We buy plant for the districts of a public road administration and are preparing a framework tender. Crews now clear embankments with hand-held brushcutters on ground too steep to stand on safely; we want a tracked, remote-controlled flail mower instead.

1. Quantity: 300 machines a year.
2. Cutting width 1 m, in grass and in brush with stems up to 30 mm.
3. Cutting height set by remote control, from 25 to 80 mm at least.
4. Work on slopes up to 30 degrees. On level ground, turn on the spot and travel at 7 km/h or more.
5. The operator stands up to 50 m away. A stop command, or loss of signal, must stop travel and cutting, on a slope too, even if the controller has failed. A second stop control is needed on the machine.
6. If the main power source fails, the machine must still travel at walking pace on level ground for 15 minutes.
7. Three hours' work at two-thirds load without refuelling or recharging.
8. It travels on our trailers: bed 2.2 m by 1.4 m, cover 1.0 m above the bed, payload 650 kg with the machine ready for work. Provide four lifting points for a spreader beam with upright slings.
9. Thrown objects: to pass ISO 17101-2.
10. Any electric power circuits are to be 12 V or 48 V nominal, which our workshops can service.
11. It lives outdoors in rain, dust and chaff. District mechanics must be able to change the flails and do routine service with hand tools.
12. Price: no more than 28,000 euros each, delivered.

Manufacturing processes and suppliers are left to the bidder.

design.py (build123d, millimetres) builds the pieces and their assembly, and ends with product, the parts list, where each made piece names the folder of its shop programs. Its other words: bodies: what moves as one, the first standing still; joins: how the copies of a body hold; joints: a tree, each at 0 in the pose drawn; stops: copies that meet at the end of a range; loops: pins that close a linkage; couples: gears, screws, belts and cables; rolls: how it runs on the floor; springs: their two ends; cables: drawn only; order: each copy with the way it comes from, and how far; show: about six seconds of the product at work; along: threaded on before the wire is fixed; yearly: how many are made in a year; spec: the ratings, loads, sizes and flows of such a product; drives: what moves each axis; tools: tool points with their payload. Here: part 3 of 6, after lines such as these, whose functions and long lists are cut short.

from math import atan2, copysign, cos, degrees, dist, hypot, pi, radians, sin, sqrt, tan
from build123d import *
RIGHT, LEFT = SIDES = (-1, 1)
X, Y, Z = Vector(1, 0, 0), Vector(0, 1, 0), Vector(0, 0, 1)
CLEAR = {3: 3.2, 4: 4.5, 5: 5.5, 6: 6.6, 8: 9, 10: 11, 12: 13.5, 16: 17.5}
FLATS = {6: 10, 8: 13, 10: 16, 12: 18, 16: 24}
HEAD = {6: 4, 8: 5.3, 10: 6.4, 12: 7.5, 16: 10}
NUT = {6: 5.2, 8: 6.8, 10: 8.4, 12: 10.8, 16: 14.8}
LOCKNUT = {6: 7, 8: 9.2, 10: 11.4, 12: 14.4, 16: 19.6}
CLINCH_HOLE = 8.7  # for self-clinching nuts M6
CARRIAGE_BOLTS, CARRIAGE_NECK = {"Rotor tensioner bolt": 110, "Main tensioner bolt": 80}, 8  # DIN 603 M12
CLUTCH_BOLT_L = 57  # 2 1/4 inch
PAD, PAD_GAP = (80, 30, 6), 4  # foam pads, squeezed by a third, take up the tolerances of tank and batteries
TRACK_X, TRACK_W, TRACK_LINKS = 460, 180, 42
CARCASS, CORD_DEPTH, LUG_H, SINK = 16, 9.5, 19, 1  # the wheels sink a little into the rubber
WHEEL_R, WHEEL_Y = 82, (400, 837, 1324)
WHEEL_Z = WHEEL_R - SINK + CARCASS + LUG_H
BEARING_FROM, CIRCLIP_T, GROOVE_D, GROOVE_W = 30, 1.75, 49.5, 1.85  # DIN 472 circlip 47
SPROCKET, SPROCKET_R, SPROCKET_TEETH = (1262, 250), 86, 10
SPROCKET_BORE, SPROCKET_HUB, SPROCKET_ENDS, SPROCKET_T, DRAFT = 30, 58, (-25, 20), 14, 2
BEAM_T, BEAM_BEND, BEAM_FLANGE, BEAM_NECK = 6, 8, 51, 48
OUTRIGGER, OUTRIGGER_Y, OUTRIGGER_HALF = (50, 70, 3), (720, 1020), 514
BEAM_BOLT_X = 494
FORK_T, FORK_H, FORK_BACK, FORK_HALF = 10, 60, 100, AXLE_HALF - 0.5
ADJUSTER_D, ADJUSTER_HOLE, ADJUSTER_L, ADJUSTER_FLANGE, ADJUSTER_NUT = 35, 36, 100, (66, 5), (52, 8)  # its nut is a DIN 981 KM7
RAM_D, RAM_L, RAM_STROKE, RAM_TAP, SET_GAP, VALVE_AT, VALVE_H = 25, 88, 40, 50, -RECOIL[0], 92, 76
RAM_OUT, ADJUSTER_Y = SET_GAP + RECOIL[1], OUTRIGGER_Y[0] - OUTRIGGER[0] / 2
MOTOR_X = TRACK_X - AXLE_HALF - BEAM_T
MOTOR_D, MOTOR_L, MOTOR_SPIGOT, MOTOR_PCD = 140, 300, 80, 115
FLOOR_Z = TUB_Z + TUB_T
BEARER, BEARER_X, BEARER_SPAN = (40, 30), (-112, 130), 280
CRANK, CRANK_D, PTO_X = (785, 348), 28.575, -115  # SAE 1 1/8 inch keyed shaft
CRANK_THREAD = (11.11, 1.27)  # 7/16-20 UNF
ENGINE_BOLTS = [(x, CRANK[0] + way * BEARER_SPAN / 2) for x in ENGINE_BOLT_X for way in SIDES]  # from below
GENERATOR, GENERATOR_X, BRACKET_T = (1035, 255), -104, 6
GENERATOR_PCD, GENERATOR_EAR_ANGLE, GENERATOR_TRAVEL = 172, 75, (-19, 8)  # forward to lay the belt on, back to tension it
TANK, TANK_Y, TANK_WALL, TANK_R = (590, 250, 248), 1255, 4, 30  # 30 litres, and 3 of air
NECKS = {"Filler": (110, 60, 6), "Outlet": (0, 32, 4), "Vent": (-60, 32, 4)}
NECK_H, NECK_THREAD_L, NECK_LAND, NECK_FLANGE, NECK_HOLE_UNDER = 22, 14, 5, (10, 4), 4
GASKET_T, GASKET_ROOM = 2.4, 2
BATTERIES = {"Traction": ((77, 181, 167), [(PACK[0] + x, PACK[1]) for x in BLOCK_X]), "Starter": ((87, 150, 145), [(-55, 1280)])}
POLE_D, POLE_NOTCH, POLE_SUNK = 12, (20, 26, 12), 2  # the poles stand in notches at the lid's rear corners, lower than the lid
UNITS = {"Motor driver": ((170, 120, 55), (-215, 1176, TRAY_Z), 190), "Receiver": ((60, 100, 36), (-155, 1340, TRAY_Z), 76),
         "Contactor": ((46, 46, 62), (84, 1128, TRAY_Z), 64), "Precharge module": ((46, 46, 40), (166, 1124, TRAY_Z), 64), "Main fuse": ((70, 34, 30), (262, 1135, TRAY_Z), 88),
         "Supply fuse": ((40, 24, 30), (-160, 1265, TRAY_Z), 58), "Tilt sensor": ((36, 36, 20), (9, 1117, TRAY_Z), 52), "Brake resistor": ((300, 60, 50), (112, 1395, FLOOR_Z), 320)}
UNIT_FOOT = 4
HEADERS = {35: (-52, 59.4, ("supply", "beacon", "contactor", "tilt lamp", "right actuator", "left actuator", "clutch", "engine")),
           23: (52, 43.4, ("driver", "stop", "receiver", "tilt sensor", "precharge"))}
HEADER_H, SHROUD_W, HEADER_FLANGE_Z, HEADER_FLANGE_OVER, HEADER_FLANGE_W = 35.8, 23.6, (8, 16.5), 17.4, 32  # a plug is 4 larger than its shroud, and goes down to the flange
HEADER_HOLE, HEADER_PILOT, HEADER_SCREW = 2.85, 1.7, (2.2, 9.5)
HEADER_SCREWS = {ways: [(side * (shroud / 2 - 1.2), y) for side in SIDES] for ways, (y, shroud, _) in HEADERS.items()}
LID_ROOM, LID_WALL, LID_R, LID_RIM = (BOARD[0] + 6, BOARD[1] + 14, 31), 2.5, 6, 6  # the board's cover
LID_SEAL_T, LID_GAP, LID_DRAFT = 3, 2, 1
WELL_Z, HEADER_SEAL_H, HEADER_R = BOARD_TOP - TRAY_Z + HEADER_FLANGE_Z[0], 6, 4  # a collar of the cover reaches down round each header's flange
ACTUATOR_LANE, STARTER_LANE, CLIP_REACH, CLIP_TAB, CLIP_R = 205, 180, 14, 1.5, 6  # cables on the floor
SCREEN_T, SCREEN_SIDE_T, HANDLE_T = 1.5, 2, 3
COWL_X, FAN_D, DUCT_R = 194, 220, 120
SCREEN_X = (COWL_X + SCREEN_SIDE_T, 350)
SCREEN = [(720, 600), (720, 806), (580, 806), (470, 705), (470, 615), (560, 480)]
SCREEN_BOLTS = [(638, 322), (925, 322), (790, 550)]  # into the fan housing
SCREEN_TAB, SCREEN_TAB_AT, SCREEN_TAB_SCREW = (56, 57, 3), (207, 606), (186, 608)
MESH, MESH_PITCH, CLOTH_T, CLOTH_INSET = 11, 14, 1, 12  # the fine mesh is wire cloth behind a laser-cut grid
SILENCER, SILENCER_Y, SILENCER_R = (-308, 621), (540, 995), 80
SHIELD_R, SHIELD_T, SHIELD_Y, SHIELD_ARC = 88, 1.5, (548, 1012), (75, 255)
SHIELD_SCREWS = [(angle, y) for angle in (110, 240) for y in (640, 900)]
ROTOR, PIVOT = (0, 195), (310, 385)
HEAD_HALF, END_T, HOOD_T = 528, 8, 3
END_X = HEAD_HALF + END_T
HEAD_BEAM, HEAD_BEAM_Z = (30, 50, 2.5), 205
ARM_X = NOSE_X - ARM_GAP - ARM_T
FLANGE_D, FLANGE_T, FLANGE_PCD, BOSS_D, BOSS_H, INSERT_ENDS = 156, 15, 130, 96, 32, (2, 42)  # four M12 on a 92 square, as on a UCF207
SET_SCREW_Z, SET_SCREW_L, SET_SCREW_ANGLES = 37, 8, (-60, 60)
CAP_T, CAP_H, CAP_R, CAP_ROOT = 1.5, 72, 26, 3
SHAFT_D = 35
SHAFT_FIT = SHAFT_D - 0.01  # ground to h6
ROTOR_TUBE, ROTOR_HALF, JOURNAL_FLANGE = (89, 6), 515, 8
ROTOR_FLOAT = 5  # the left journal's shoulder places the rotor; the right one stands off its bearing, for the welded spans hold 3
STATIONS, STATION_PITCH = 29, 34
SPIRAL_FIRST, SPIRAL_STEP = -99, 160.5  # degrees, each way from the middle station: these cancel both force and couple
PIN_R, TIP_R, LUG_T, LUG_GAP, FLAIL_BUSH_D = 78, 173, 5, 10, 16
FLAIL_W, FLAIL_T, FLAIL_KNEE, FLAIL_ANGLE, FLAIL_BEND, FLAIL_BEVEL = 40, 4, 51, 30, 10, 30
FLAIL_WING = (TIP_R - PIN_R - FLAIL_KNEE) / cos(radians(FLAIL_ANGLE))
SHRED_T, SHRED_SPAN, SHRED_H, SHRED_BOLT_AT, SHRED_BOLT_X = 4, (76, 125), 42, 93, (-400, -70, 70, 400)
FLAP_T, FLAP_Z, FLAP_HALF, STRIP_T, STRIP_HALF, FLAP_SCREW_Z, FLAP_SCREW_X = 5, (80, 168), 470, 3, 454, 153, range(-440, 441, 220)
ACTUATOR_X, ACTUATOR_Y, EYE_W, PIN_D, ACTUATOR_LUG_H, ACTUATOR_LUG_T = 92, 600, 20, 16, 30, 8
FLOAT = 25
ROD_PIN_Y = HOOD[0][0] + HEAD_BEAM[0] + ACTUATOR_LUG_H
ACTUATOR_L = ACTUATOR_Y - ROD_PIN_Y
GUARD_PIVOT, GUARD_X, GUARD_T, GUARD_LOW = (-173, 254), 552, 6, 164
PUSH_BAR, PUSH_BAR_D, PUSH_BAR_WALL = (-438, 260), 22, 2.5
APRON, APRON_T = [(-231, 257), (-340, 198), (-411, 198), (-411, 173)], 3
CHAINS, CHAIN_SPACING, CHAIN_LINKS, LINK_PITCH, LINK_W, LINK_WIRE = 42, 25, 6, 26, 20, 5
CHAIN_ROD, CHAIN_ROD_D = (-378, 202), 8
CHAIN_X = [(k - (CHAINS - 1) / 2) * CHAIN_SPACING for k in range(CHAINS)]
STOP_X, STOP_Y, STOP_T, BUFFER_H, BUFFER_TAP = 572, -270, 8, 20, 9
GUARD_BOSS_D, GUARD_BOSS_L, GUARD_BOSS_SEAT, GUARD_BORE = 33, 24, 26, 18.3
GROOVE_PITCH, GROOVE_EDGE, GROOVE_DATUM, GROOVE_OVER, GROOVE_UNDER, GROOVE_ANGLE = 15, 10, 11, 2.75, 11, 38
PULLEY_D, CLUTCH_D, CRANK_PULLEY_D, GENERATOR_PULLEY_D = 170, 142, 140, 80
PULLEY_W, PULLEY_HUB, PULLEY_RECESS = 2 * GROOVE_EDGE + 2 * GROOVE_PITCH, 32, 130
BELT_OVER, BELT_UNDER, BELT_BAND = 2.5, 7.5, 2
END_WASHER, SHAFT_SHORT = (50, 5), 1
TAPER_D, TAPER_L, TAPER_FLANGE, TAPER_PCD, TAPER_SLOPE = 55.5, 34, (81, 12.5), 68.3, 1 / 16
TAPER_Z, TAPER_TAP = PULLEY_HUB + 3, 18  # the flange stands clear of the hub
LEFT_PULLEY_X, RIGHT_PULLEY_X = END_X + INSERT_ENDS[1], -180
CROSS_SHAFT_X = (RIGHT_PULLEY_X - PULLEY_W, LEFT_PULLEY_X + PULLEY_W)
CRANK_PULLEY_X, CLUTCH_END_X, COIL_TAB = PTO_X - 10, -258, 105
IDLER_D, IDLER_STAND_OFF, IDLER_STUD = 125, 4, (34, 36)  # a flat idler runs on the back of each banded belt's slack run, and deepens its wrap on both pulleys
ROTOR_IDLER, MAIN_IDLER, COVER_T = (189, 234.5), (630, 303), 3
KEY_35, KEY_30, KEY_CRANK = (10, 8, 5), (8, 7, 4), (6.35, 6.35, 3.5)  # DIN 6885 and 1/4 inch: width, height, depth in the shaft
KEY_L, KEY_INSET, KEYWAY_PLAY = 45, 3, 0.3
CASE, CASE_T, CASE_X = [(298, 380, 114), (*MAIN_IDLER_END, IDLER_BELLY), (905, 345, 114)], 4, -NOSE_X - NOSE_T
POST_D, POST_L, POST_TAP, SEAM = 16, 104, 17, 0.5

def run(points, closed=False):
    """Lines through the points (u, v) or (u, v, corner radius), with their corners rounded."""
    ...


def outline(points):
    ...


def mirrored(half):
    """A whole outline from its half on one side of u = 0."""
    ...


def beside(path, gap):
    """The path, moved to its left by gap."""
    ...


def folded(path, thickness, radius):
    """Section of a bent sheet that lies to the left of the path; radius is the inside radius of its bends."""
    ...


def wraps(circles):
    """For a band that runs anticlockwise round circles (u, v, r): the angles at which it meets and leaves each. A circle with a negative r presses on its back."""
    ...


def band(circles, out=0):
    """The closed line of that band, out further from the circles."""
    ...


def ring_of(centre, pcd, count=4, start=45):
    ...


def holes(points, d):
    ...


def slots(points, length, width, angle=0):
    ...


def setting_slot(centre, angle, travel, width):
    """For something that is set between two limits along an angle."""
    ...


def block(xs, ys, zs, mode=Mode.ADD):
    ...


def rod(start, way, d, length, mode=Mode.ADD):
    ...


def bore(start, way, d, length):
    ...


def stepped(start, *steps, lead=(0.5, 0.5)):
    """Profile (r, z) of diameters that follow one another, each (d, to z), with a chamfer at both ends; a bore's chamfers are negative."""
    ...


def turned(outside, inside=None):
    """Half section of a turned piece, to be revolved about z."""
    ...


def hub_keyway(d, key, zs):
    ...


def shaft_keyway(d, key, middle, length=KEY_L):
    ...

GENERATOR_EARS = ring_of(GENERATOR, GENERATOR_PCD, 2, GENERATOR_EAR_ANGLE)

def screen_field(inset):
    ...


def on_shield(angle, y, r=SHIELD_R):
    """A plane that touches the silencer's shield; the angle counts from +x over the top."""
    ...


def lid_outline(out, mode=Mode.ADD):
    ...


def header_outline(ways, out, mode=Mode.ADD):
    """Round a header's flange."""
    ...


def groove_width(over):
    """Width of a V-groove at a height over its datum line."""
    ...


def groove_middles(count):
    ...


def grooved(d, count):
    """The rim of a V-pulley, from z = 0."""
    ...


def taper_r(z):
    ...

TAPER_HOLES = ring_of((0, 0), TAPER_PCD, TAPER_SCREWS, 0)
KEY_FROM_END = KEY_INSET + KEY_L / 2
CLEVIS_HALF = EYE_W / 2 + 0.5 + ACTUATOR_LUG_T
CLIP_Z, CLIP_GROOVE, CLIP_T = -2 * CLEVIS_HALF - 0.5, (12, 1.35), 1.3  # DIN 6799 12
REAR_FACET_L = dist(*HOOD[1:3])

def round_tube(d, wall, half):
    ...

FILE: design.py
def make_rotor_tube():
    with BuildPart() as tube:
        round_tube(*ROTOR_TUBE, ROTOR_HALF)
    return tube.part


JOURNAL_END = {RIGHT: LEFT_PULLEY_X + ROTOR_FLOAT - ROTOR_HALF, LEFT: CROSS_SHAFT_X[1] - ROTOR_HALF}
JOURNAL_SHOULDER = {side: END_X + INSERT_ENDS[0] - ROTOR_HALF - ROTOR_FLOAT * (side == RIGHT) for side in SIDES}


def journal_profile(side, stock=0):
    """stock: what is ground off each side of the seat once the rotor is welded."""
    return stepped(-20, (ROTOR_TUBE[0] - 2 * ROTOR_TUBE[1] - 0.4, 0), (ROTOR_TUBE[0], JOURNAL_FLANGE), (44, JOURNAL_SHOULDER[side]), (SHAFT_FIT + 2 * stock, JOURNAL_END[side]), lead=(1, 1 + stock))


def make_journal(side):
    with BuildPart() as journal:
        revolve(turned(journal_profile(side)), Axis.Z)
        if side == LEFT:
            shaft_keyway(SHAFT_D, KEY_35, JOURNAL_END[side] - KEY_FROM_END)
    return journal.part


STATION_X = [(k - (STATIONS - 1) / 2) * STATION_PITCH for k in range(STATIONS)]
HALF_SPIRAL = [SPIRAL_FIRST + k * SPIRAL_STEP for k in range(STATIONS // 2)]
STATION_ANGLES = [*(-angle for angle in reversed(HALF_SPIRAL)), 0, *HALF_SPIRAL]


def make_flail_lug():
    with BuildPart() as lug:
        with BuildSketch(Plane.YZ):
            add(outline(mirrored([(23, 30), (15, PIN_R + 17, 15)])))
            holes([(0, 0)], ROTOR_TUBE[0])
            holes([(0, PIN_R)], 10.3)
        extrude(amount=LUG_T / 2, both=True)
    return lug.part


FLAIL_BUSH = (stepped(-LUG_GAP / 2, (FLAIL_BUSH_D, LUG_GAP / 2), lead=(0.3, 0.3)), stepped(-LUG_GAP / 2, (10.3, LUG_GAP / 2), lead=(0, 0)))


def make_flail_bush():
    with BuildPart() as bush:
        revolve(turned(*FLAIL_BUSH), Axis.Z)
    return bush.part


# The flail's wing lies on z = 0 from the knee at y = 0; its shank rises behind it.
SHANK_WAY = Vector(0, -cos(radians(FLAIL_ANGLE)), sin(radians(FLAIL_ANGLE)))
FLAIL_EYE = Plane(SHANK_WAY * FLAIL_KNEE, x_dir=X, z_dir=SHANK_WAY.cross(X))
BEVEL_FROM, BEVEL_LAND = 12, 0.6


def make_flail_blank():
    top = SHANK_WAY * (FLAIL_KNEE + FLAIL_W / 2)
    with BuildPart() as blank:
        extrude(Plane.YZ * folded([(top.Y, top.Z), (0, 0), (FLAIL_WING, 0)], FLAIL_T, FLAIL_BEND), FLAIL_W / 2, both=True)
        fillet([edge for edge in blank.edges().filter_by(Axis((0, 0, 0), FLAIL_EYE.z_dir))], FLAIL_W / 2 - 2)
        bore(FLAIL_EYE.origin, FLAIL_EYE.z_dir, FLAIL_BUSH_D + 0.6, FLAIL_T)
    return blank.part


def make_flail():
    run_in = (FLAIL_T - BEVEL_LAND) / tan(radians(FLAIL_BEVEL))
    with BuildPart() as flail:
        add(make_flail_blank())
        with BuildSketch(Plane.XZ.offset(-BEVEL_FROM)):
            for side in SIDES:  # both edges cut, so a worn flail is turned over
                add(outline([(side * FLAIL_W / 2, BEVEL_LAND), (side * FLAIL_W / 2, FLAIL_T), (side * (FLAIL_W / 2 - run_in), FLAIL_T)]))
        extrude(amount=-FLAIL_WING, mode=Mode.SUBTRACT)
    return flail.part


CAP_INSIDE = BOSS_D / 2 + 0.5


def make_bearing_cap():
    """Its flange lies under the bearing's four nuts."""
    with BuildPart() as cap:
        revolve(turned([(FLANGE_D / 2, CAP_T), (CAP_INSIDE + CAP_T, CAP_T, CAP_ROOT), (CAP_INSIDE + CAP_T, CAP_H + CAP_T, CAP_R + CAP_T), (0, CAP_H + CAP_T)],
                       [(FLANGE_D / 2, 0), (CAP_INSIDE, 0, CAP_ROOT + CAP_T), (CAP_INSIDE, CAP_H, CAP_R), (0, CAP_H)]), Axis.Z)
        for x, y in ring_of((0, 0), FLANGE_PCD):
            bore((x, y, 0), Z, CLEAR[12], CAP_T)
    return cap.part


# ---------------------------------------------------------------- chain guard

BRACKET_HORN = [(-312, 220, 35), (-362, 238, 30), (-441, 287, 16), (-464, 262, 14)]
BRACKET_WINDOW = [(-418, 257, 6), (-376, 221, 7), (-402, 210, 8), (-422, 224, 8)]


def bracket_holes():
    add(outline(BRACKET_WINDOW), mode=Mode.SUBTRACT)
    holes([PUSH_BAR], PUSH_BAR_D + 0.3)


def make_guard_bracket():
    with BuildPart() as plate:
        with BuildSketch(Plane.YZ):
            add(outline([(-150, 278, 20), (-266, 268, 25), *BRACKET_HORN, (-414, GUARD_LOW, 5), (-266, GUARD_LOW, 20), (-208, 186, 30), (-150, 236, 20)]))
            bracket_holes()
            holes([CHAIN_ROD], CHAIN_ROD_D + 0.4)
            holes([GUARD_PIVOT], GUARD_BOSS_SEAT + 0.3)
        extrude(amount=GUARD_T / 2, both=True)
    return plate.part


def make_middle_bracket():
    heel = Vector(*APRON[0]) * 0.8 + Vector(*APRON[1]) * 0.2
    with BuildPart() as plate:
        with BuildSketch(Plane.YZ):
            add(outline([(heel.X, heel.Y), (-268, 256, 4), (-318, 224, 30), *BRACKET_HORN[1:], (-428, APRON[2][1], 3), (*APRON[1], APRON_T)]))
            bracket_holes()
            slots([(CHAIN_ROD[0], APRON[2][1])], 2 * CHAIN_ROD_D + 1, CHAIN_ROD_D + 2, 90)
        extrude(amount=GUARD_T / 2, both=True)
    return plate.part


def make_push_bar():
    with BuildPart() as tube:
        round_tube(PUSH_BAR_D, PUSH_BAR_WALL, GUARD_X + GUARD_T)
    return tube.part


def make_apron():
    with BuildPart() as apron:
        extrude(Plane.YZ * folded(APRON, APRON_T, APRON_T), GUARD_X, both=True)
        with BuildSketch(Plane.XY.offset(APRON[1][1])):
            with Locations(*[(x, CHAIN_ROD[0]) for x in CHAIN_X]):
                SlotOverall(LINK_W + 6, LINK_WIRE + 2, rotation=90)
        extrude(amount=-APRON_T, mode=Mode.SUBTRACT)
    return apron.part


GUARD_BOSS = (stepped(-GUARD_T, (GUARD_BOSS_SEAT, 0), (GUARD_BOSS_D, GUARD_BOSS_L), lead=(0.5, 1)), stepped(-GUARD_T, (GUARD_BORE, GUARD_BOSS_L), lead=(-0.5, -0.5)))


def make_guard_boss():
    with BuildPart() as boss:
        revolve(turned(*GUARD_BOSS), Axis.Z)
    return boss.part


GUARD_BUSH_L = GUARD_X - END_X + GUARD_T + GUARD_BOSS_L + 0.5
GUARD_BUSH = (stepped(0, (28, GUARD_X - END_X - 0.5), (18, GUARD_BUSH_L), lead=(0.5, 0.3)), stepped(0, (12.5, GUARD_BUSH_L), lead=(0, 0)))


def make_guard_bush():
    with BuildPart() as bush:
        revolve(turned(*GUARD_BUSH), Axis.Z)
    return bush.part


# ---------------------------------------------------------------- bought units

TRACK_PATH = [(*SPROCKET, SPROCKET_R), (WHEEL_Y[0], WHEEL_Z, WHEEL_R - SINK), (WHEEL_Y[2], WHEEL_Z, WHEEL_R - SINK)]
TOOTH_ANGLE = sum(wraps(TRACK_PATH)[0]) / 2


def make_track():
    cords = band(TRACK_PATH, CORD_DEPTH)
    first = cords.param_at_point(Vector(*SPROCKET) + Vector(cos(TOOTH_ANGLE), sin(TOOTH_ANGLE)) * (SPROCKET_R + CORD_DEPTH))

    def link(k):
        """x across the track, y along it, z outward from the cords."""
        share = (first + k / TRACK_LINKS) % 1
        spot, way = cords.position_at(share), cords.tangent_at(share)
        return Plane((0, spot.X, spot.Y), x_dir=X, z_dir=(0, way.Y, -way.X)).location

    def ridge(xs, base, tip, zs):
        return Solid.extrude(Plane.YZ.offset(xs[0]) * outline([(-base / 2, zs[0]), (base / 2, zs[0]), (tip / 2, zs[1]), (-tip / 2, zs[1])]), X * (xs[1] - xs[0]))

    def lug(side):
        """It slopes down toward the track's edge."""
        return split(ridge(sorted((side * 14, side * (half - 1))), 42, 22, (2, top)), Plane((side * (half - 26), 0, top), z_dir=(side * 3, 0, 4)), Keep.BOTTOM, Mode.PRIVATE)

    top, half = CARCASS - CORD_DEPTH + LUG_H, TRACK_W / 2
    lugs = [(0.25, lug(RIGHT)), (0.75, lug(LEFT)), (0.5, ridge((-26, 26), 22, 14, (2, top - 4)))]
    horns = [(0.5, ridge(xs, 26, 12, (-6, -CORD_DEPTH - 20))) for xs in ((-24, -11), (11, 24))]
    with BuildPart() as track:
        extrude(Plane.YZ * Face(band(TRACK_PATH, CARCASS), [band(TRACK_PATH)]), half, both=True)
        add([link(k + share) * solid for k in range(TRACK_LINKS) for share, solid in lugs + horns])
        add([link(k) * ridge((-9, 9), 36, 36, (-16, 10)) for k in range(TRACK_LINKS)], mode=Mode.SUBTRACT)  # windows for the sprocket's teeth
        split(bisect_by=Plane.XY)
    return track.part


def make_track_adjuster():
    """Its flange bears on z = 0, and x points up."""
    flange, thick = ADJUSTER_FLANGE
    with BuildPart() as cylinder:
        revolve(turned(stepped(-thick, (flange, 0), (ADJUSTER_D, ADJUSTER_L), lead=(1, 1))), Axis.Z)
        bore((0, 0, -thick), Z, RAM_D + 0.1, RAM_L + 1)
        bore((ADJUSTER_D / 2, 0, VALVE_AT), -X, 10, 14)
    return cylinder.part


def make_adjuster_ram():
    with BuildPart() as ram:
        revolve(turned(stepped(0, (RAM_D, RAM_L))), Axis.Z)
        bore((0, 0, 0), Z, 16, RAM_TAP)
    return ram.part


def make_adjuster_nut():
    with BuildPart() as nut:
        with BuildSketch():
            Circle(ADJUSTER_NUT[0] / 2)
            holes([(0, 0)], ADJUSTER_D)
            with PolarLocations(ADJUSTER_NUT[0] / 2, 4):
                Rectangle(4, 5, mode=Mode.SUBTRACT)
        extrude(amount=ADJUSTER_NUT[1])
    return nut.part


def make_grease_valve():
    """Its stand pipe brings hexagon and nipple up over the beam and the wheel; the nipple points along x."""
    with BuildPart() as valve:
        rod((0, 0, -11), Z, 10, 11)
        rod((0, 0, 0), Z, 13, VALVE_H)
        with BuildSketch(Plane.XY.offset(VALVE_H - 22)):
            RegularPolygon(8.5, 6, major_radius=False)
        extrude(amount=12)
        with Locations(Plane((6, 0, VALVE_H - 5), z_dir=X)):
            add(Solid.revolve(turned(stepped(-1, (8, 4), (4, 8), (6.5, 13), lead=(0, 1.5))), 360, Axis.Z))
    return valve.part


MOTOR_SHOULDER = TRACK_X + SPROCKET_ENDS[0] - MOTOR_X
MOTOR_SHAFT_END = TRACK_X + SPROCKET_ENDS[1] - MOTOR_X - SHAFT_SHORT
MOTOR_KEY_L = 36


def make_gearmotor():
    """Gearbox, brushless motor and brake; the flange face is z = 0, and x points up."""
    with BuildPart() as unit:
        revolve(turned(stepped(-MOTOR_L, (108, -255), (126, -125), (MOTOR_D, 0), (MOTOR_SPIGOT, BEAM_T), lead=(5, 0.5))), Axis.Z)
        with PolarLocations(64, 18):
            add(Solid.make_box(6, 4, 110, Plane((-3, -2, -245))))
        block((50, 88), (-32, 32), (-235, -165))
        bore((0, 0, BEAM_T), -Z, 40.1, 60)
        for x, y in ring_of((0, 0), MOTOR_PCD):
            bore((x, y, 0), -Z, 10, 22)
    return unit.part


def make_gearmotor_shaft():
    with BuildPart() as shaft:
        revolve(turned(stepped(BEAM_T - 59.9, (40, MOTOR_SHOULDER), (SPROCKET_BORE, MOTOR_SHAFT_END))), Axis.Z)
        shaft_keyway(SPROCKET_BORE, KEY_30, MOTOR_SHAFT_END - KEY_INSET - MOTOR_KEY_L / 2, MOTOR_KEY_L)
        bore((0, 0, MOTOR_SHAFT_END), -Z, 12, 28)
    return shaft.part


# The engine's pieces have their origin on the crankshaft, in the machine's middle plane.
ENGINE_BASE, ENGINE_FOOT = FLOOR_Z + BEARER[1] - CRANK[1], 18
BANKS = [(-72, Vector(0, -1, 1).normalized()), (-45, Vector(0, 1, 1).normalized())]
CLEANER = Vector(34, 0, 420)
EXHAUST_PORT, HEAD_TOP = 262, 324
ENGINE_TAPS = [Vector(x, y - CRANK[0], ENGINE_BASE) for x, y in ENGINE_BOLTS]
COWL_TAPS, COWL_TAP = [Vector(COWL_X, y - CRANK[0], z - CRANK[1]) for y, z in SCREEN_BOLTS], 12
COWL_BOSS = Vector(SCREEN_TAB_SCREW[0], SCREEN[3][0] - CRANK[0], SCREEN_TAB_SCREW[1] - CRANK[1])


def bank_plane(x, way, along):
    return Plane(X * x + way * along, x_dir=X, z_dir=way)


def make_engine():
    with BuildPart() as engine:
        extrude(Plane.YZ.offset(PTO_X) * outline(mirrored([(92, ENGINE_BASE), (100, -90, 20), (142, -30, 40), (142, 60, 30), (60, 140, 30)])), 120 - PTO_X, dir=X)
        block((BEARER_X[0] + 10, BEARER_X[1] - 10), (-BEARER_SPAN / 2 - 18, BEARER_SPAN / 2 + 18), (ENGINE_BASE, ENGINE_BASE + ENGINE_FOOT))
        for x, way in BANKS:
            with BuildSketch(bank_plane(x, way, 90)):
                RectangleRounded(84, 104, 30)
            extrude(amount=200)
            with BuildSketch(*[bank_plane(x, way, along) for along in range(160, 245, 12)]):
                RectangleRounded(128, 138, 22)
            extrude(amount=4)
            with BuildSketch(bank_plane(x, way, 246)):
                RectangleRounded(150, 124, 16)
            extrude(amount=HEAD_TOP - 246)
            plug, lean = bank_plane(x, way, HEAD_TOP - 16).from_local_coords((-70, 20, 0)), (way - X * 2).normalized()
            rod(plug, lean, 18, 34)  # spark plug with its cap
            corners = [plug + lean * 24, Vector(x - 80, way.Y * 250, 310), Vector(x - 50, way.Y * 150, 160)]
            flat = Plane(corners[0], z_dir=(corners[1] - corners[0]).cross(corners[2] - corners[0]))
            lead = flat * run([(*tuple(flat.to_local_coords(corner))[:2], 16) for corner in corners])  # its sleeved lead
            add(Solid.sweep(Face(Wire.make_circle(5, Plane(lead.position_at(0), z_dir=lead.tangent_at(0)))), lead))
        rod((-90, 0, 170), X, 44, 120)  # inlet manifold
        block((-85, -5), (-45, 45), (130, 290))  # carburettor
        for spot in ENGINE_TAPS:
            bore(spot, Z, 10, ENGINE_FOOT)
        bore((PTO_X, 0, 0), X, 40.1, 120)
    return engine.part


def make_rocker_cover():
    with BuildPart() as cover:
        with BuildSketch():
            RectangleRounded(150, 124, 16)
        extrude(amount=5)
        with BuildSketch(Plane.XY.offset(5)):
            RectangleRounded(134, 106, 16)
        extrude(amount=37, taper=14)
        fillet(cover.edges().group_by(Axis.Z)[-1], 5)
        with GridLocations(134, 108, 2, 2):
            Cylinder(5, 11, align=(Align.CENTER, Align.CENTER, Align.MIN))
    return cover.part


def make_engine_cowl():
    """Fan housing, starter and the two-stage air cleaner with its hose and rain cap."""
    with BuildPart() as cowl:
        wings = mirrored([(80, -150, 40), (160, -70, 40), (285, 190, 30), (285, 300, 30), (215, 335, 30)])
        extrude(Plane.YZ.offset(120) * outline(wings), COWL_X - 120, dir=X)
        extrude(Plane.YZ.offset(36) * outline(mirrored([(70, 150), (150, 70), (200, 60), (285, 190, 30), (285, 300, 30), (215, 335, 30)])), 84, dir=X)
        with BuildSketch(Plane.XZ.offset(285)):
            with Locations((130, 262)):
                SlotOverall(60, 12, rotation=90)
            with Locations((80, 245)):
                Rectangle(8, 150)
        extrude(amount=-5, mode=Mode.SUBTRACT)
        rod((COWL_X, 0, 0), X, FAN_D, 50)  # the fan's intake
        rod(COWL_BOSS, Y, 16, 32)
        bore(COWL_BOSS, Y, 6, COWL_TAP)
        for spot in COWL_TAPS:
            bore(spot, -X, 6, COWL_TAP)
        rod((10, -184, 5), X, 76, 110)  # starter
        block((90, 122), (-190, -146), (-20, 40))
        with Locations(Plane(CLEANER + Y * -145, z_dir=Y)):
            add(Solid.revolve(turned([(38, 0), (42, 4), (42, 10), (54, 12), (58, 18), (58, 44), (66, 46), (66, 60), (62, 62), (62, 290), (52, 305)]), 360, Axis.Z))
        for way in SIDES:
            block((CLEANER.X + way * 58, CLEANER.X + way * 72), (-118, -84), (CLEANER.Z + 14, CLEANER.Z + 34))  # lid catches
        with Locations(Plane(CLEANER + Y * -120, z_dir=(3, 0, 2))):  # dust valve
            add(Solid.revolve(turned([(7, 52), (7, 58), (11, 60, 2), (11, 76, 8)]), 360, Axis.Z))
        block((CLEANER.X + 4, CLEANER.X + 50), (-50, 100), (330, CLEANER.Z - 40))
        rod(CLEANER + Y * 15, Z, 54, 100)
        with Locations(CLEANER + Y * 15):
            add(Solid.revolve(turned([(66, 92), (66, 108), (48, 112), (46, 126), (36, 132)]), 360, Axis.Z))
        hose = Plane.XZ.offset(30) * run([(CLEANER.X, CLEANER.Z - 12), (-142, CLEANER.Z - 12, 48), (-142, CLEANER.Z - 110)])
        add(Solid.sweep(Face(Wire.make_circle(40, Plane(hose.position_at(0), z_dir=X))), hose))
        for x in (-58, -72, -86):
            rod((x, -30, CLEANER.Z - 12), X, 88, 6)
        block((-184, -85), (-72, 12), (CLEANER.Z - 160, CLEANER.Z - 108))
    return cowl.part


SILENCER_AT = Vector(SILENCER[0], -CRANK[0], SILENCER[1] - CRANK[1])


def make_silencer():
    front, rear = SILENCER_Y
    with BuildPart() as silencer:
        with Locations(Plane(SILENCER_AT, z_dir=Y)):
            add(Solid.revolve(turned([(34, front), (40, front + 4), (52, front + 4), (56, front), (62, front + 4), (SILENCER_R - 4, front + 4), (SILENCER_R + 2, front), (SILENCER_R + 2, front + 6),
                                      (SILENCER_R, front + 8), (SILENCER_R, rear - 6), (SILENCER_R - 6, rear)]), 360, Axis.Z))
        for x, way in BANKS:  # headers
            port = way * (EXHAUST_PORT + 22)
            pipe = Plane.XZ.offset(-port.Y * 0.98) * run([(x - 75, port.Z - 16), (SILENCER[0] + 22, port.Z - 16, 45), (SILENCER[0] + 22, SILENCER_AT.Z - 20)])
            add(Solid.sweep(Face(Wire.make_circle(17, Plane(pipe.position_at(0), z_dir=X))), pipe))
            with BuildSketch(Plane(pipe.position_at(0), x_dir=X.cross(way), z_dir=-X)) as flange:
                SlotOverall(76, 26)
                Circle(23)
            extrude(flange.sketch, 8)
            for end in SIDES:  # the flange's nuts
                rod(pipe.position_at(0) + X.cross(way) * end * 29, -X, 13, 16)
            rod(pipe.position_at(0) - X * 18, -X, 40, 12)  # band clamp with its lug
            rod(pipe.position_at(0) + Vector(-24, -14, 23), Y, 10, 28)
        for angle, y in SHIELD_SCREWS:
            seat = on_shield(angle, y, SHIELD_R - 0.25)
            rod(SILENCER_AT + seat.origin, -seat.z_dir, 12, 12)
            bore(SILENCER_AT + seat.origin, -seat.z_dir, 6, 12)
    return silencer.part


def make_tail_pipe():
    with BuildPart() as pipe:
        mouth = SILENCER_AT + Y * SILENCER_Y[0]
        line = Plane(mouth, x_dir=(-2, 0, -1), z_dir=(1, 0, -2)) * run([(0, 0), (0, -34, 32), (30, -52)])
        with BuildSketch(Plane(line.position_at(0), z_dir=Y)):
            Circle(25)
            Circle(23.5, mode=Mode.SUBTRACT)
        sweep(path=line)
    return pipe.part


# What turns with the crankshaft lies along z, which points to the machine's right from its middle plane.
CRANK_END, CRANK_KEY = 232, (-CRANK_PULLEY_X + 2, 100)
CLUTCH_HUB_Z, COIL_Z, ARMATURE_Z, CLUTCH_R = -CRANK_PULLEY_X + 2 * GROOVE_EDGE, (150, 170), 176, 68


def make_crankshaft():
    with BuildPart() as shaft:
        revolve(turned(stepped(-PTO_X - 119.9, (40, -CRANK_PULLEY_X), (CRANK_D, CRANK_END))), Axis.Z)
        shaft_keyway(CRANK_D, KEY_CRANK, CRANK_KEY[0] + CRANK_KEY[1] / 2, CRANK_KEY[1])
        bore((0, 0, CRANK_END), -Z, CRANK_THREAD[0], 28)
    return shaft.part


def make_clutch_rotor():
    """The hub and friction face, which are keyed to the crankshaft."""
    with BuildPart() as rotor:
        coil_bearing = (70, COIL_Z[0] - 0.1), (58, COIL_Z[1] + 0.1), (70, COIL_Z[1] + 1)
        revolve(turned(stepped(CLUTCH_HUB_Z, *coil_bearing, (2 * CLUTCH_R, ARMATURE_Z), (45, -CLUTCH_END_X)), stepped(CLUTCH_HUB_Z, (CRANK_D, CRANK_END + 2), (13, -CLUTCH_END_X), lead=(-0.5, 0))), Axis.Z)
        hub_keyway(CRANK_D, KEY_CRANK, (CLUTCH_HUB_Z, CRANK_END))
    return rotor.part

def make_clutch_sheave():
    """Armature and sheave run on the hub. The coil draws them to the friction face; without current, leaf springs draw them to the brake."""
    sheave, nose = -RIGHT_PULLEY_X, -CLUTCH_END_X - 4
    with BuildPart() as wheel:
        rim = [(r, sheave + z) for r, z in grooved(CLUTCH_D, 3)]
        revolve(turned([(CLUTCH_R, ARMATURE_Z), (CLUTCH_R, sheave), *rim, (42, sheave + PULLEY_W), (42, nose)], stepped(ARMATURE_Z, (45.1, nose), lead=(0, 0))), Axis.Z)
    return wheel.part


def make_clutch_coil():
    """It rides on the hub; its forked torque tab floats on a post of the belt's case."""
    tab = -CASE_X + CASE_T + 4
    with BuildPart() as coil:
        revolve(turned(stepped(COIL_Z[0], (2 * CLUTCH_R, COIL_Z[1]), lead=(1, 1)), stepped(COIL_Z[0], (58.1, COIL_Z[1]), lead=(0, 0))), Axis.Z)
        with BuildSketch(Plane.XY.offset(tab)):
            add(outline([(60, -18), (COIL_TAB + 12, -18, 3), (COIL_TAB + 12, 18, 3), (60, 18)]))
            setting_slot((COIL_TAB, 0), 0, (-3, 20), POST_D + 1)
        extrude(amount=4)
    return coil.part


GENERATOR_TAPS = [Vector(GENERATOR[0] - y, z - GENERATOR[1], 0) for y, z in GENERATOR_EARS]


def make_generator():
    """Its mounting face is z = 0."""
    with BuildPart() as unit:
        revolve(turned(stepped(-136, (120, -112), (144, -20), (152, 0), lead=(6, 1))), Axis.Z)
        with BuildSketch():
            SlotCenterToCenter(GENERATOR_PCD, 24, rotation=-GENERATOR_EAR_ANGLE)
            holes(GENERATOR_TAPS, 10)
        extrude(amount=-18)
        for spot in GENERATOR_TAPS:
            bore(spot, -Z, 10, 18)
        block((-30, 30), (50, 88), (-100, -30))  # rectifier and regulator
        bore((0, 0, 0), -Z, 20.1, 60)
    return unit.part


def make_generator_rotor():
    sheave = GENERATOR_X - CRANK_PULLEY_X
    with BuildPart() as rotor:
        revolve(turned([(10, -59.9), (10, sheave), *[(r, sheave + z) for r, z in grooved(GENERATOR_PULLEY_D, 1)]]), Axis.Z)
    return rotor.part


ON_IDLER = -IDLER_D / 2 - BELT_OVER - BELT_BAND
MAIN_BELT = [(*PIVOT, PULLEY_D / 2), (*MAIN_IDLER, ON_IDLER), (*CRANK, CLUTCH_D / 2)]
ROTOR_BELT = [(*ROTOR, PULLEY_D / 2), (*ROTOR_IDLER, ON_IDLER), (*PIVOT, PULLEY_D / 2)]
GENERATOR_BELT = [(*CRANK, CRANK_PULLEY_D / 2), (*GENERATOR, GENERATOR_PULLEY_D / 2)]


def make_belt(circles, ribs):
    """XPA belts, banded if more than one; the pulleys' right faces are at x = 0."""
    line, back = Plane.YZ * band(circles), BELT_OVER + BELT_BAND * (ribs > 1)
    flanks = ((-1, GROOVE_OVER + 0.25), (-1, -BELT_UNDER), (1, -BELT_UNDER), (1, GROOVE_OVER + 0.25))
    vees = [(x + way * groove_width(over) / 2, over) for x in groove_middles(ribs) for way, over in flanks]
    start, way = line.position_at(0), line.tangent_at(0)
    with BuildPart() as belt:
        section = Plane(start, x_dir=X, z_dir=way) * outline(vees + [(vees[-1][0], back), (vees[0][0], back)] * (ribs > 1))
        sweep(section, line)
    return belt.part


def make_idler_stud():
    """The idler's hollow stud, standing on z = 0."""
    d, top = IDLER_STUD
    with BuildPart() as stud:
        revolve(turned(stepped(0, (d, IDLER_STAND_OFF - 0.2), (25, top)), stepped(0, (12.5, top), lead=(0, 0))), Axis.Z)
    return stud.part


def make_idler_roller():
    with BuildPart() as roller:
        rim = stepped(IDLER_STAND_OFF, (IDLER_D, IDLER_STAND_OFF + PULLEY_W), lead=(1, 1))
        revolve(turned(rim, stepped(IDLER_STAND_OFF, (25.1, IDLER_STUD[1] - 1), (IDLER_D - 10, IDLER_STAND_OFF + PULLEY_W), lead=(0, -1))), Axis.Z)
    return roller.part


def make_taper_bush():
    """In its pulley's coordinates."""
    tip, (flange, thick) = TAPER_Z - TAPER_L, TAPER_FLANGE
    with BuildPart() as bush:
        revolve(turned([(taper_r(tip), tip), (TAPER_D / 2, TAPER_Z), *stepped(TAPER_Z, (flange, TAPER_Z + thick))], stepped(tip, (SHAFT_FIT, TAPER_Z + thick), lead=(-0.5, -0.5))), Axis.Z)
        hub_keyway(SHAFT_D, KEY_35, (tip, TAPER_Z + thick))
        block((-flange, 0), (-1, 1), (tip, TAPER_Z + thick), Mode.SUBTRACT)
        for x, y in TAPER_HOLES:
            bore((x, y, TAPER_Z), Z, CLEAR[6], thick)
    return bush.part


def make_bearing_housing():
    with BuildPart() as housing:
        revolve(turned(stepped(0, (FLANGE_D, FLANGE_T), (BOSS_D, BOSS_H), lead=(1, 2)), stepped(0, (50.1, 10), (62.1, 28), (50.1, BOSS_H), lead=(0, 0))), Axis.Z)
        for x, y in ring_of((0, 0), FLANGE_PCD):
            bore((x, y, 0), Z, CLEAR[12], FLANGE_T)
        with Locations(Plane((FLANGE_D / 2, 0, FLANGE_T / 2), z_dir=X)):  # grease nipple
            add(Solid.revolve(turned(stepped(-1, (9, 4), (4, 8), (6.5, 13), lead=(0, 1.5))), 360, Axis.Z))
    return housing.part


SET_SCREW_WAYS = [X.rotate(Axis.Z, angle) for angle in SET_SCREW_ANGLES]


def make_bearing_insert():
    with BuildPart() as insert:
        revolve(turned(stepped(INSERT_ENDS[0], (50, 10.05), (62, 27.95), (50, INSERT_ENDS[1])), stepped(INSERT_ENDS[0], (SHAFT_D, INSERT_ENDS[1]), lead=(-0.5, -0.5))), Axis.Z)
        for way in SET_SCREW_WAYS:
            bore((0, 0, SET_SCREW_Z), way, 8, FLANGE_D / 2)
    return insert.part


def make_ring(inner, outer, width):
    with BuildPart() as ring:
        rod((0, 0, 0), Z, outer, width)
        bore((0, 0, 0), Z, inner, width)
    return ring.part


def make_circlip():
    with BuildPart() as clip:
        with BuildSketch():
            Circle(GROOVE_D / 2)
            holes([(1, 0)], GROOVE_D - 7.5)
            with Locations((GROOVE_D / 2, 0)):
                Rectangle(20, 12, mode=Mode.SUBTRACT)
        extrude(amount=CIRCLIP_T)
    return clip.part


def make_e_clip():
    with BuildPart() as clip:
        with BuildSketch():
            Circle(11.5)
            holes([(0, 0)], CLIP_GROOVE[0])
            with Locations((10, 0)):
                Rectangle(20, 10.4, mode=Mode.SUBTRACT)
        extrude(amount=CLIP_T)
    return clip.part


def make_actuator():
    """Its pin lies along x at the origin, the rod leaves along z, and the motor is toward y."""
    with BuildPart() as unit:
        rod((-EYE_W / 2, 0, 0), X, 30, EYE_W)
        block((-EYE_W / 2, EYE_W / 2), (-15, 15), (0, 32))
        with BuildSketch(Plane.XY.offset(30)):
            with Locations((0, 31)):
                SlotOverall(120, 58, rotation=90)
        extrude(amount=42)
        rod((0, 0, 72), Z, 46, ACTUATOR_L - 132)
        rod((0, 62, 72), Z, 56, 115)
        bore((0, 0, 74), Z, 28.1, ACTUATOR_L)
        bore((-EYE_W / 2, 0, 0), X, PIN_D + 0.1, EYE_W)
    return unit.part


def rod_eye():
    """A rod's flat end, long enough to slide between the slotted lugs."""
    block((-EYE_W / 2, EYE_W / 2), (-9, 9), (ACTUATOR_L - FLOAT - 25, ACTUATOR_L))
    rod((-EYE_W / 2, 0, ACTUATOR_L), X, 30, EYE_W)
    bore((-EYE_W / 2, 0, ACTUATOR_L), X, PIN_D + 0.1, EYE_W)


def make_actuator_rod():
    with BuildPart() as ram:
        rod((0, 0, 106), Z, 28, ACTUATOR_L - FLOAT - 130)
        rod_eye()
    return ram.part


def make_gas_spring():
    """It lies as the actuators do."""
    with BuildPart() as tube:
        rod((-EYE_W / 2, 0, 0), X, 30, EYE_W)
        block((-EYE_W / 2, EYE_W / 2), (-9, 9), (0, 45))
        rod((0, 0, 44), Z, 28, 170)
        bore((0, 0, 60), Z, 14.1, ACTUATOR_L)
        bore((-EYE_W / 2, 0, 0), X, PIN_D + 0.1, EYE_W)
    return tube.part


def make_gas_spring_rod():
    with BuildPart() as ram:
        rod((0, 0, 78), Z, 14, ACTUATOR_L - FLOAT - 102)
        rod_eye()
    return ram.part


def make_chain():
    """One strand; the inside of its top link's crown is the origin."""
    bend, straight = (LINK_W - LINK_WIRE) / 2, LINK_PITCH + 2 * LINK_WIRE - LINK_W
    with BuildPart() as link:
        with BuildSketch(Plane((bend, 0, 0))):
            Circle(LINK_WIRE / 2)
        sweep(path=Plane.XZ * Wire([Edge.make_line((bend, 0), (bend, straight)), Edge.make_three_point_arc((bend, straight), (0, straight + bend), (-bend, straight)),
                                    Edge.make_line((-bend, straight), (-bend, 0)), Edge.make_three_point_arc((-bend, 0), (0, -bend), (bend, 0))]))
    drop = straight + bend - LINK_WIRE / 2
    with BuildPart() as strand:
        for k in range(CHAIN_LINKS):
            with Locations(Location((0, 0, -drop - k * (LINK_PITCH + 0.3)), 90 * (k + 1))):
                add(link.part)
    return strand.part


def make_battery(name):
    wide, deep, high = BATTERIES[name][0]
    with BuildPart() as battery:
        with Locations((0, 0, high / 2)):
            Box(wide, deep, high)
        fillet(battery.edges(), 4)
        for side in SIDES:
            block((side * (wide / 2 - POLE_NOTCH[0]), side * wide / 2), (deep / 2 - POLE_NOTCH[1], deep / 2), (high - POLE_NOTCH[2], high), Mode.SUBTRACT)
            rod(pole(name, side), -Z, POLE_D, POLE_NOTCH[2] - POLE_SUNK)
    return battery.part


def pole(name, side):
    wide, deep, high = BATTERIES[name][0]
    return Vector(side * (wide - POLE_NOTCH[0]) / 2, (deep - POLE_NOTCH[1]) / 2, high - POLE_SUNK)


def make_unit(name):
    (wide, deep, high), _, span = UNITS[name]
    with BuildPart() as unit:
        with BuildSketch():
            RectangleRounded(span + 16, deep, 5)
            holes([(side * span / 2, 0) for side in SIDES], CLEAR[6])
        extrude(amount=UNIT_FOOT)
        with BuildSketch():
            RectangleRounded(wide, deep, 5)
        extrude(amount=high)
        for top in terminals(name):
            rod(top, -Z, 12, 8)
    return unit.part


def terminals(name):
    """Studs or keyed sockets on a unit's top."""
    wide, deep, high = UNITS[name][0]
    count = {"Motor driver": 6, "Contactor": 3, "Precharge module": 3, "Tilt sensor": 1, "Brake resistor": 1}.get(name, 2)
    return [Vector((k - (count - 1) / 2) * wide / count, -deep / 2 + 12, high + 8) for k in range(count)]


def make_header(ways):
    """In the board's coordinates, standing on z = 0."""
    y, shroud, _ = HEADERS[ways]
    with BuildPart() as header:
        with BuildSketch():
            with Locations((0, y)):
                RectangleRounded(shroud + 4, SHROUD_W - 4, HEADER_R)
        extrude(amount=HEADER_FLANGE_Z[0])
        with BuildSketch(Plane.XY.offset(HEADER_FLANGE_Z[0])):
            header_outline(ways, 0)
        extrude(amount=HEADER_FLANGE_Z[1] - HEADER_FLANGE_Z[0])
        with BuildSketch(Plane.XY.offset(HEADER_FLANGE_Z[1])):
            with Locations((0, y)):
                RectangleRounded(shroud, SHROUD_W, HEADER_R)
        extrude(amount=HEADER_H - HEADER_FLANGE_Z[1])
        for spot in HEADER_SCREWS[ways]:
            bore((*spot, 0), Z, HEADER_PILOT, HEADER_SCREW[1])
    return header.part


def make_header_seal(ways):
    with BuildPart() as seal:
        with BuildSketch(Plane.XY.offset(HEADER_FLANGE_Z[1] - HEADER_SEAL_H)):
            header_outline(ways, LID_SEAL_T)
            header_outline(ways, 0, Mode.SUBTRACT)
        extrude(amount=HEADER_SEAL_H)
    return seal.part


def make_band_cloth():
    with BuildPart() as cloth:
        extrude(Plane.YZ.offset(SCREEN_X[0] + 4) * folded(beside(SCREEN, SCREEN_T), CLOTH_T, CLOTH_T), SCREEN_X[1] - SCREEN_X[0] - 8, dir=X)
    return cloth.part


def make_side_cloth():
    with BuildPart() as cloth:
        extrude(Plane.YZ * screen_field(CLOTH_INSET), CLOTH_T, dir=X)
    return cloth.part


def make_panel_device(head_d, head_h):
    """A 22 mm device; the panel's face is z = 0."""
    with BuildPart() as device:
        revolve(turned([(10, -42), (10, -16), (11, -16), (11, 0), (15, 0), (15, 6), (10, 7), (10, head_h - 10), (head_d / 2, head_h - 9), (head_d / 2, head_h - 4), (head_d / 2 - 6, head_h)]), Axis.Z)
    return device.part


def make_panel_nut():
    with BuildPart() as nut:
        with BuildSketch():
            RegularPolygon(13.5, 6, major_radius=False)
            holes([(0, 0)], 22)
        extrude(amount=6)
    return nut.part


def make_beacon():
    with BuildPart() as lamp:
        revolve(turned([(42, 0), (42, 6), (40, 20, 12), (20, 21)]), Axis.Z)
        bore((0, 0, 0), Z, 8, 14)
    return lamp.part


def make_aerial():
    with BuildPart() as aerial:
        revolve(turned([(19, 0), (19, 26), (14, 32)]), Axis.Z)
        bore((0, 0, 0), Z, 8, 14)
    return aerial.part


def make_tank_neck(neck):
    """Its flange lies on z = 0; its spigot centres it in the tank's hole."""
    d, (reach, thick) = NECKS[neck][1], NECK_FLANGE
    with BuildPart() as fitting:
        revolve(turned(stepped(-TANK_WALL, (d - NECK_HOLE_UNDER - 0.4, 0), (d + 2 * reach, thick), (d, NECK_H)), stepped(-TANK_WALL, (d - 2 * NECK_LAND, NECK_H), lead=(0, 0))), Axis.Z)
    return fitting.part


# What screws onto the tank has its origin on the top of its neck.
CAP_TOP, HOSE_Z, BARB_L = GASKET_ROOM + 4, 13, 36


def cap_nut(neck):
    d = NECKS[neck][1]
    revolve(turned(stepped(-NECK_THREAD_L, (d + 10, CAP_TOP), lead=(0.5, 2))), Axis.Z)
    with PolarLocations(d / 2 + 5, d // 4):
        add(Solid.make_cylinder(2, NECK_THREAD_L + 2, Plane((0, 0, -NECK_THREAD_L))))
    bore((0, 0, GASKET_ROOM), -Z, d, NECK_THREAD_L + GASKET_ROOM)


def make_neck_gasket(neck):
    d = NECKS[neck][1]
    with BuildPart() as gasket:
        revolve(turned(*(stepped(GASKET_ROOM - GASKET_T, (size, GASKET_ROOM), lead=(0, 0)) for size in (d, d - 2 * NECK_LAND - 2))), Axis.Z)
    return gasket.part


def make_fuel_cap():
    with BuildPart() as cap:
        cap_nut("Filler")
    return cap.part


def elbow(neck, d, hangs):
    """A cap nut with a hose barb toward -y, and a stem that hangs into the tank."""
    cap_nut(neck)
    rod((0, 0, GASKET_ROOM), -Z, d, hangs + GASKET_ROOM)
    rod((0, 0, CAP_TOP), Z, 18, HOSE_Z)
    rod((0, 0, HOSE_Z), -Y, 8, BARB_L)


def make_fuel_tap():
    with BuildPart() as tap:
        elbow("Outlet", 8, 30)
        block((-2, 2), (0, 26), (CAP_TOP + HOSE_Z - 4, CAP_TOP + HOSE_Z + 3))  # the lever of its shut-off valve
        bore((0, 0, HOSE_Z + 2.5), -Z, 5, HOSE_Z + 33)
        bore((0, 0, HOSE_Z), -Y, 5, BARB_L)
    return tap.part


def make_vent_valve():
    """Its float shuts it when fuel reaches it or the machine rolls over."""
    with BuildPart() as valve:
        elbow("Vent", 18, 40)
    return valve.part


def make_cover_seal():
    with BuildPart() as seal:
        with BuildSketch(Plane.XY.offset(LID_GAP - LID_SEAL_T)):
            lid_outline(LID_RIM)
            lid_outline(0, Mode.SUBTRACT)
        extrude(amount=LID_SEAL_T)
    return seal.part


def make_grommet(hole, sheet, bore_d=None):
    lip = hole // 8
    with BuildPart() as grommet:
        revolve(turned(stepped(-2, (hole + lip, 0), (hole, sheet), (hole + lip, sheet + 2)), stepped(-2, (bore_d or hole - 5, sheet + 2), lead=(0, 0))), Axis.Z)
    return grommet.part


def make_cable_clip():
    """The cable runs along y, and the screw is toward x."""
    with BuildPart() as clip:
        rod((0, -7, CLIP_R), Y, 2 * CLIP_R, 14)
        block((0, CLIP_REACH + 7), (-7, 7), (0, CLIP_TAB))
        bore((0, -7, CLIP_R), Y, 8.4, 14)
        bore((CLIP_REACH, 0, 0), Z, CLEAR[4], CLIP_TAB)
    return clip.part


def make_foam_pad():
    """Its adhesive face is z = 0."""
    with BuildPart() as pad:
        with BuildSketch():
            Rectangle(*PAD[:2])
        extrude(amount=PAD[2])
    return pad.part


def make_tube_plug():
    with BuildPart() as plug:
        revolve(turned(stepped(-12, (PUSH_BAR_D - 2 * PUSH_BAR_WALL + 0.5, 0), (PUSH_BAR_D, 2), lead=(1, 1))), Axis.Z)
    return plug.part


def make_buffer():
    with BuildPart() as buffer:
        rod((0, 0, 0), Z, 30, BUFFER_H)
        bore((0, 0, 0), Z, 8, BUFFER_TAP)
        bore((0, 0, BUFFER_H), -Z, 8, BUFFER_TAP)
    return buffer.part


def make_key(key, length):
    """Lies along z, with its seat at x = 0."""
    with BuildPart() as bar:
        with BuildSketch(Plane.YZ):
            SlotOverall(length, key[0], rotation=90)
        extrude(amount=key[1])
    return bar.part


def hexagon(d, height):
    flats, lip = FLATS[d] / 2, FLATS[d] * 0.062
    with BuildSketch() as section:
        RegularPolygon(flats, 6, major_radius=False)
    extrude(section.sketch, height)
    revolve(turned([(flats - 0.01, 0), (flats * 1.16, lip), (flats * 1.16, height - lip), (flats - 0.01, height)]), Axis.Z, mode=Mode.INTERSECT)


def shank(d, length):
    revolve(turned(stepped(-length, (d, 0), lead=(min(0.6, 0.12 * d), 0))), Axis.Z)


def make_bolt(d, length):
    with BuildPart() as bolt:
        hexagon(d, HEAD[d])
        shank(d, length)
    return bolt.part


def make_nut(d, locking=True):
    with BuildPart() as nut:
        hexagon(d, NUT[d])
        if locking:
            revolve(turned([(FLATS[d] * 0.47, NUT[d]), (FLATS[d] * 0.4, LOCKNUT[d])]), Axis.Z)
        bore((0, 0, 0), Z, d, LOCKNUT[d])
    return nut.part


def make_button_screw(d, length):
    head, high, key = {3: (5.7, 1.65, 2), 4: (7.6, 2.2, 2.5), 6: (10.5, 3.3, 4), 8: (14, 4.4, 5)}[d]
    with BuildPart() as screw:
        revolve(turned([(head / 2, 0), (head / 2, 0.15 * high), (0.45 * head, 0.4 * high), (0.35 * head, 0.78 * high), (0.24 * head, high)]), Axis.Z)
        shank(d, length)
        socket_key(key, high, 0.6 * high)
    return screw.part


def socket_key(flats, top, depth):
    with BuildSketch(Plane.XY.offset(top)) as section:
        RegularPolygon(flats / 2, 6, major_radius=False)
    extrude(section.sketch, -depth, mode=Mode.SUBTRACT)


def make_set_screw():
    with BuildPart() as screw:
        shank(8, SET_SCREW_L)
        socket_key(4, 0, 3.1)
    return screw.part


def make_guard_screw():
    with BuildPart() as screw:
        revolve(turned([(4, -4.96), (8.96, 0)]), Axis.Z)
        shank(8, 16)
        socket_key(5, 0, 3.5)
    return screw.part


def make_tapping_screw(d, length):
    with BuildPart() as screw:
        revolve(turned([(0.2, -length), (d / 2, 0.8 * d - length), (d / 2, 0), (0.95 * d, 0), (0.95 * d, 0.48 * d), (0.64 * d, 0.83 * d)]), Axis.Z)
    return screw.part


def make_carriage_bolt(length):
    with BuildPart() as bolt:
        revolve(turned([(15, 0), (15, 1), (12, 4, 12), (6, 7, 12), (0, 7)], [(0, 0), (0, 3)]), Axis.Z)
        block((-6, 6), (-6, 6), (-CARRIAGE_NECK, 0))
        shank(12, length)
    return bolt.part


def make_clutch_bolt():
    with BuildPart() as bolt:
        hexagon(10, 7)
        shank(CRANK_THREAD[0], CLUTCH_BOLT_L)
    return bolt.part


def make_clinch_nut():
    with BuildPart() as nut:
        revolve(turned(stepped(-0.9, (CLINCH_HOLE, 0), (11, 4), lead=(0, 0)), stepped(-0.9, (6, 4), lead=(0, 0))), Axis.Z)
    return nut.part


def make_threaded_rod(d, length):
    with BuildPart() as bar:
        shank(d, length)
    return bar.part


# ---------------------------------------------------------------- where every copy stands

def at(point, way=Z, x_dir=None):
    return Plane(point, x_dir=x_dir, z_dir=way).location


def across(x, spots, way, x_dir=Z):
    """Places at (y, z) spots in the plane x, facing along way * x."""
    return [at((x, *spot), way * X, x_dir) for spot in spots]


def outward(x, spots, way=1):
    """The same on both sides, right first; way = -1 faces inward."""
    return [place for side in SIDES for place in across(side * x, spots, side * way)]


def pair(x, y=0, z=0):
    return [Pos(side * x, y, z) for side in SIDES]


def turned_over(x, y=0, z=0):
    """A piece that is drawn for the left side, and is turned about y for the right."""
    return [Pos(-x, y, z) * Rot(0, 180, 0), Pos(x, y, z)]


def turned_round(x, y, z):
    """The same, turned about z."""
    return [Pos(-x, y, z) * Rot(0, 0, 180), Pos(x, y, z)]


def upright(z, spots, way=1):
    return [at((*spot, z), way * Z, X) for spot in spots]


def lengthwise(y, spots, way):
    return [at((x, y, z), way * Y, X) for x, z in spots]


def ends(centres, half):
    """At both ends of axles that lie along x, facing outward."""
    return [at(centre + X * way * half, way * X, Z) for centre in centres for way in SIDES]


def strap_pads(foot, depth, height):
    """Under the top and inside both legs of a strap that stands at foot."""
    return [at(foot + Z * (height + PAD_GAP), -Z, Y), *(at(foot + Y * way * (depth / 2 + PAD_GAP) + Z * height / 2, -way * Y, Z) for way in SIDES)]


HOME = [Location()]
WHEELS = [Vector(side * TRACK_X, y, WHEEL_Z) for side in SIDES for y in WHEEL_Y]
IDLERS, ROAD_WHEELS = WHEELS[::3], [*WHEELS[1:3], *WHEELS[4:]]
TOOTH_WAY = Vector(0, cos(TOOTH_ANGLE), sin(TOOTH_ANGLE))
SPROCKETS = [at((side * TRACK_X, *SPROCKET), side * X, TOOTH_WAY) for side in SIDES]
MOTOR_SHAFTS = [place * Pos(0, 0, MOTOR_X - TRACK_X) for place in SPROCKETS]
BEAM_BOLTS = [(side * BEAM_BOLT_X, y) for side in SIDES for y in OUTRIGGER_Y]
FORK_Y, TENSIONERS = WHEEL_Y[0] + FORK_BACK, [(side * TRACK_X, WHEEL_Z) for side in SIDES]
ADJUSTERS = [at((x, ADJUSTER_Y, z), Y, Z) for x, z in TENSIONERS]
ENGINE, ON_CRANK = Pos(0, *CRANK), at((0, *CRANK), -X, Y)
ON_GENERATOR = at((GENERATOR_X, *GENERATOR), -X, -Y)
ON_SILENCER = Pos(SILENCER[0], 0, SILENCER[1])
CROSS_SHAFT = at((CROSS_SHAFT_X[0], *PIVOT), X, Z)
JOURNALS = outward(ROTOR_HALF, [ROTOR])
PULLEYS = [*across(RIGHT_PULLEY_X, [PIVOT], -1), *across(LEFT_PULLEY_X, [PIVOT, ROTOR], 1)]
BEARING_UNITS = [*outward(END_X, [ROTOR]), *across(-ARM_X, [PIVOT], 1), *across(HEAD_HALF, [PIVOT], -1)]
END_WASHERS = [*(place * Pos(0, 0, SPROCKET_ENDS[1]) for place in SPROCKETS), ON_CRANK * Pos(0, 0, -CLUTCH_END_X)]
PINS = [Pos(x, *ROTOR) * Rot(angle, 0, 0) for x, angle in zip(STATION_X, STATION_ANGLES)]
ON_PIN = lambda x, way: [place * at((x, 0, PIN_R), way * X, way * Y) for place in PINS]
STRUT_X = (-ACTUATOR_X, ACTUATOR_X, 0)  # the two actuators and the gas spring
STRUTS = [at((x, ACTUATOR_Y, HEAD_BEAM_Z), -Y, X) for x in STRUT_X]
CLEVIS_X = [x + way * (CLEVIS_HALF - ACTUATOR_LUG_T / 2) for x in STRUT_X for way in SIDES]
ACTUATOR_PINS = [at((x - way * CLEVIS_HALF, y, HEAD_BEAM_Z), -way * X, -Z) for y in (ACTUATOR_Y, ROD_PIN_Y) for x, way in zip(STRUT_X, (RIGHT, LEFT, RIGHT))]
SHRED_Y = REAR_FACET_L - SHRED_BOLT_AT
FLAP_SCREWS = [(x, FLAP_SCREW_Z) for x in FLAP_SCREW_X]
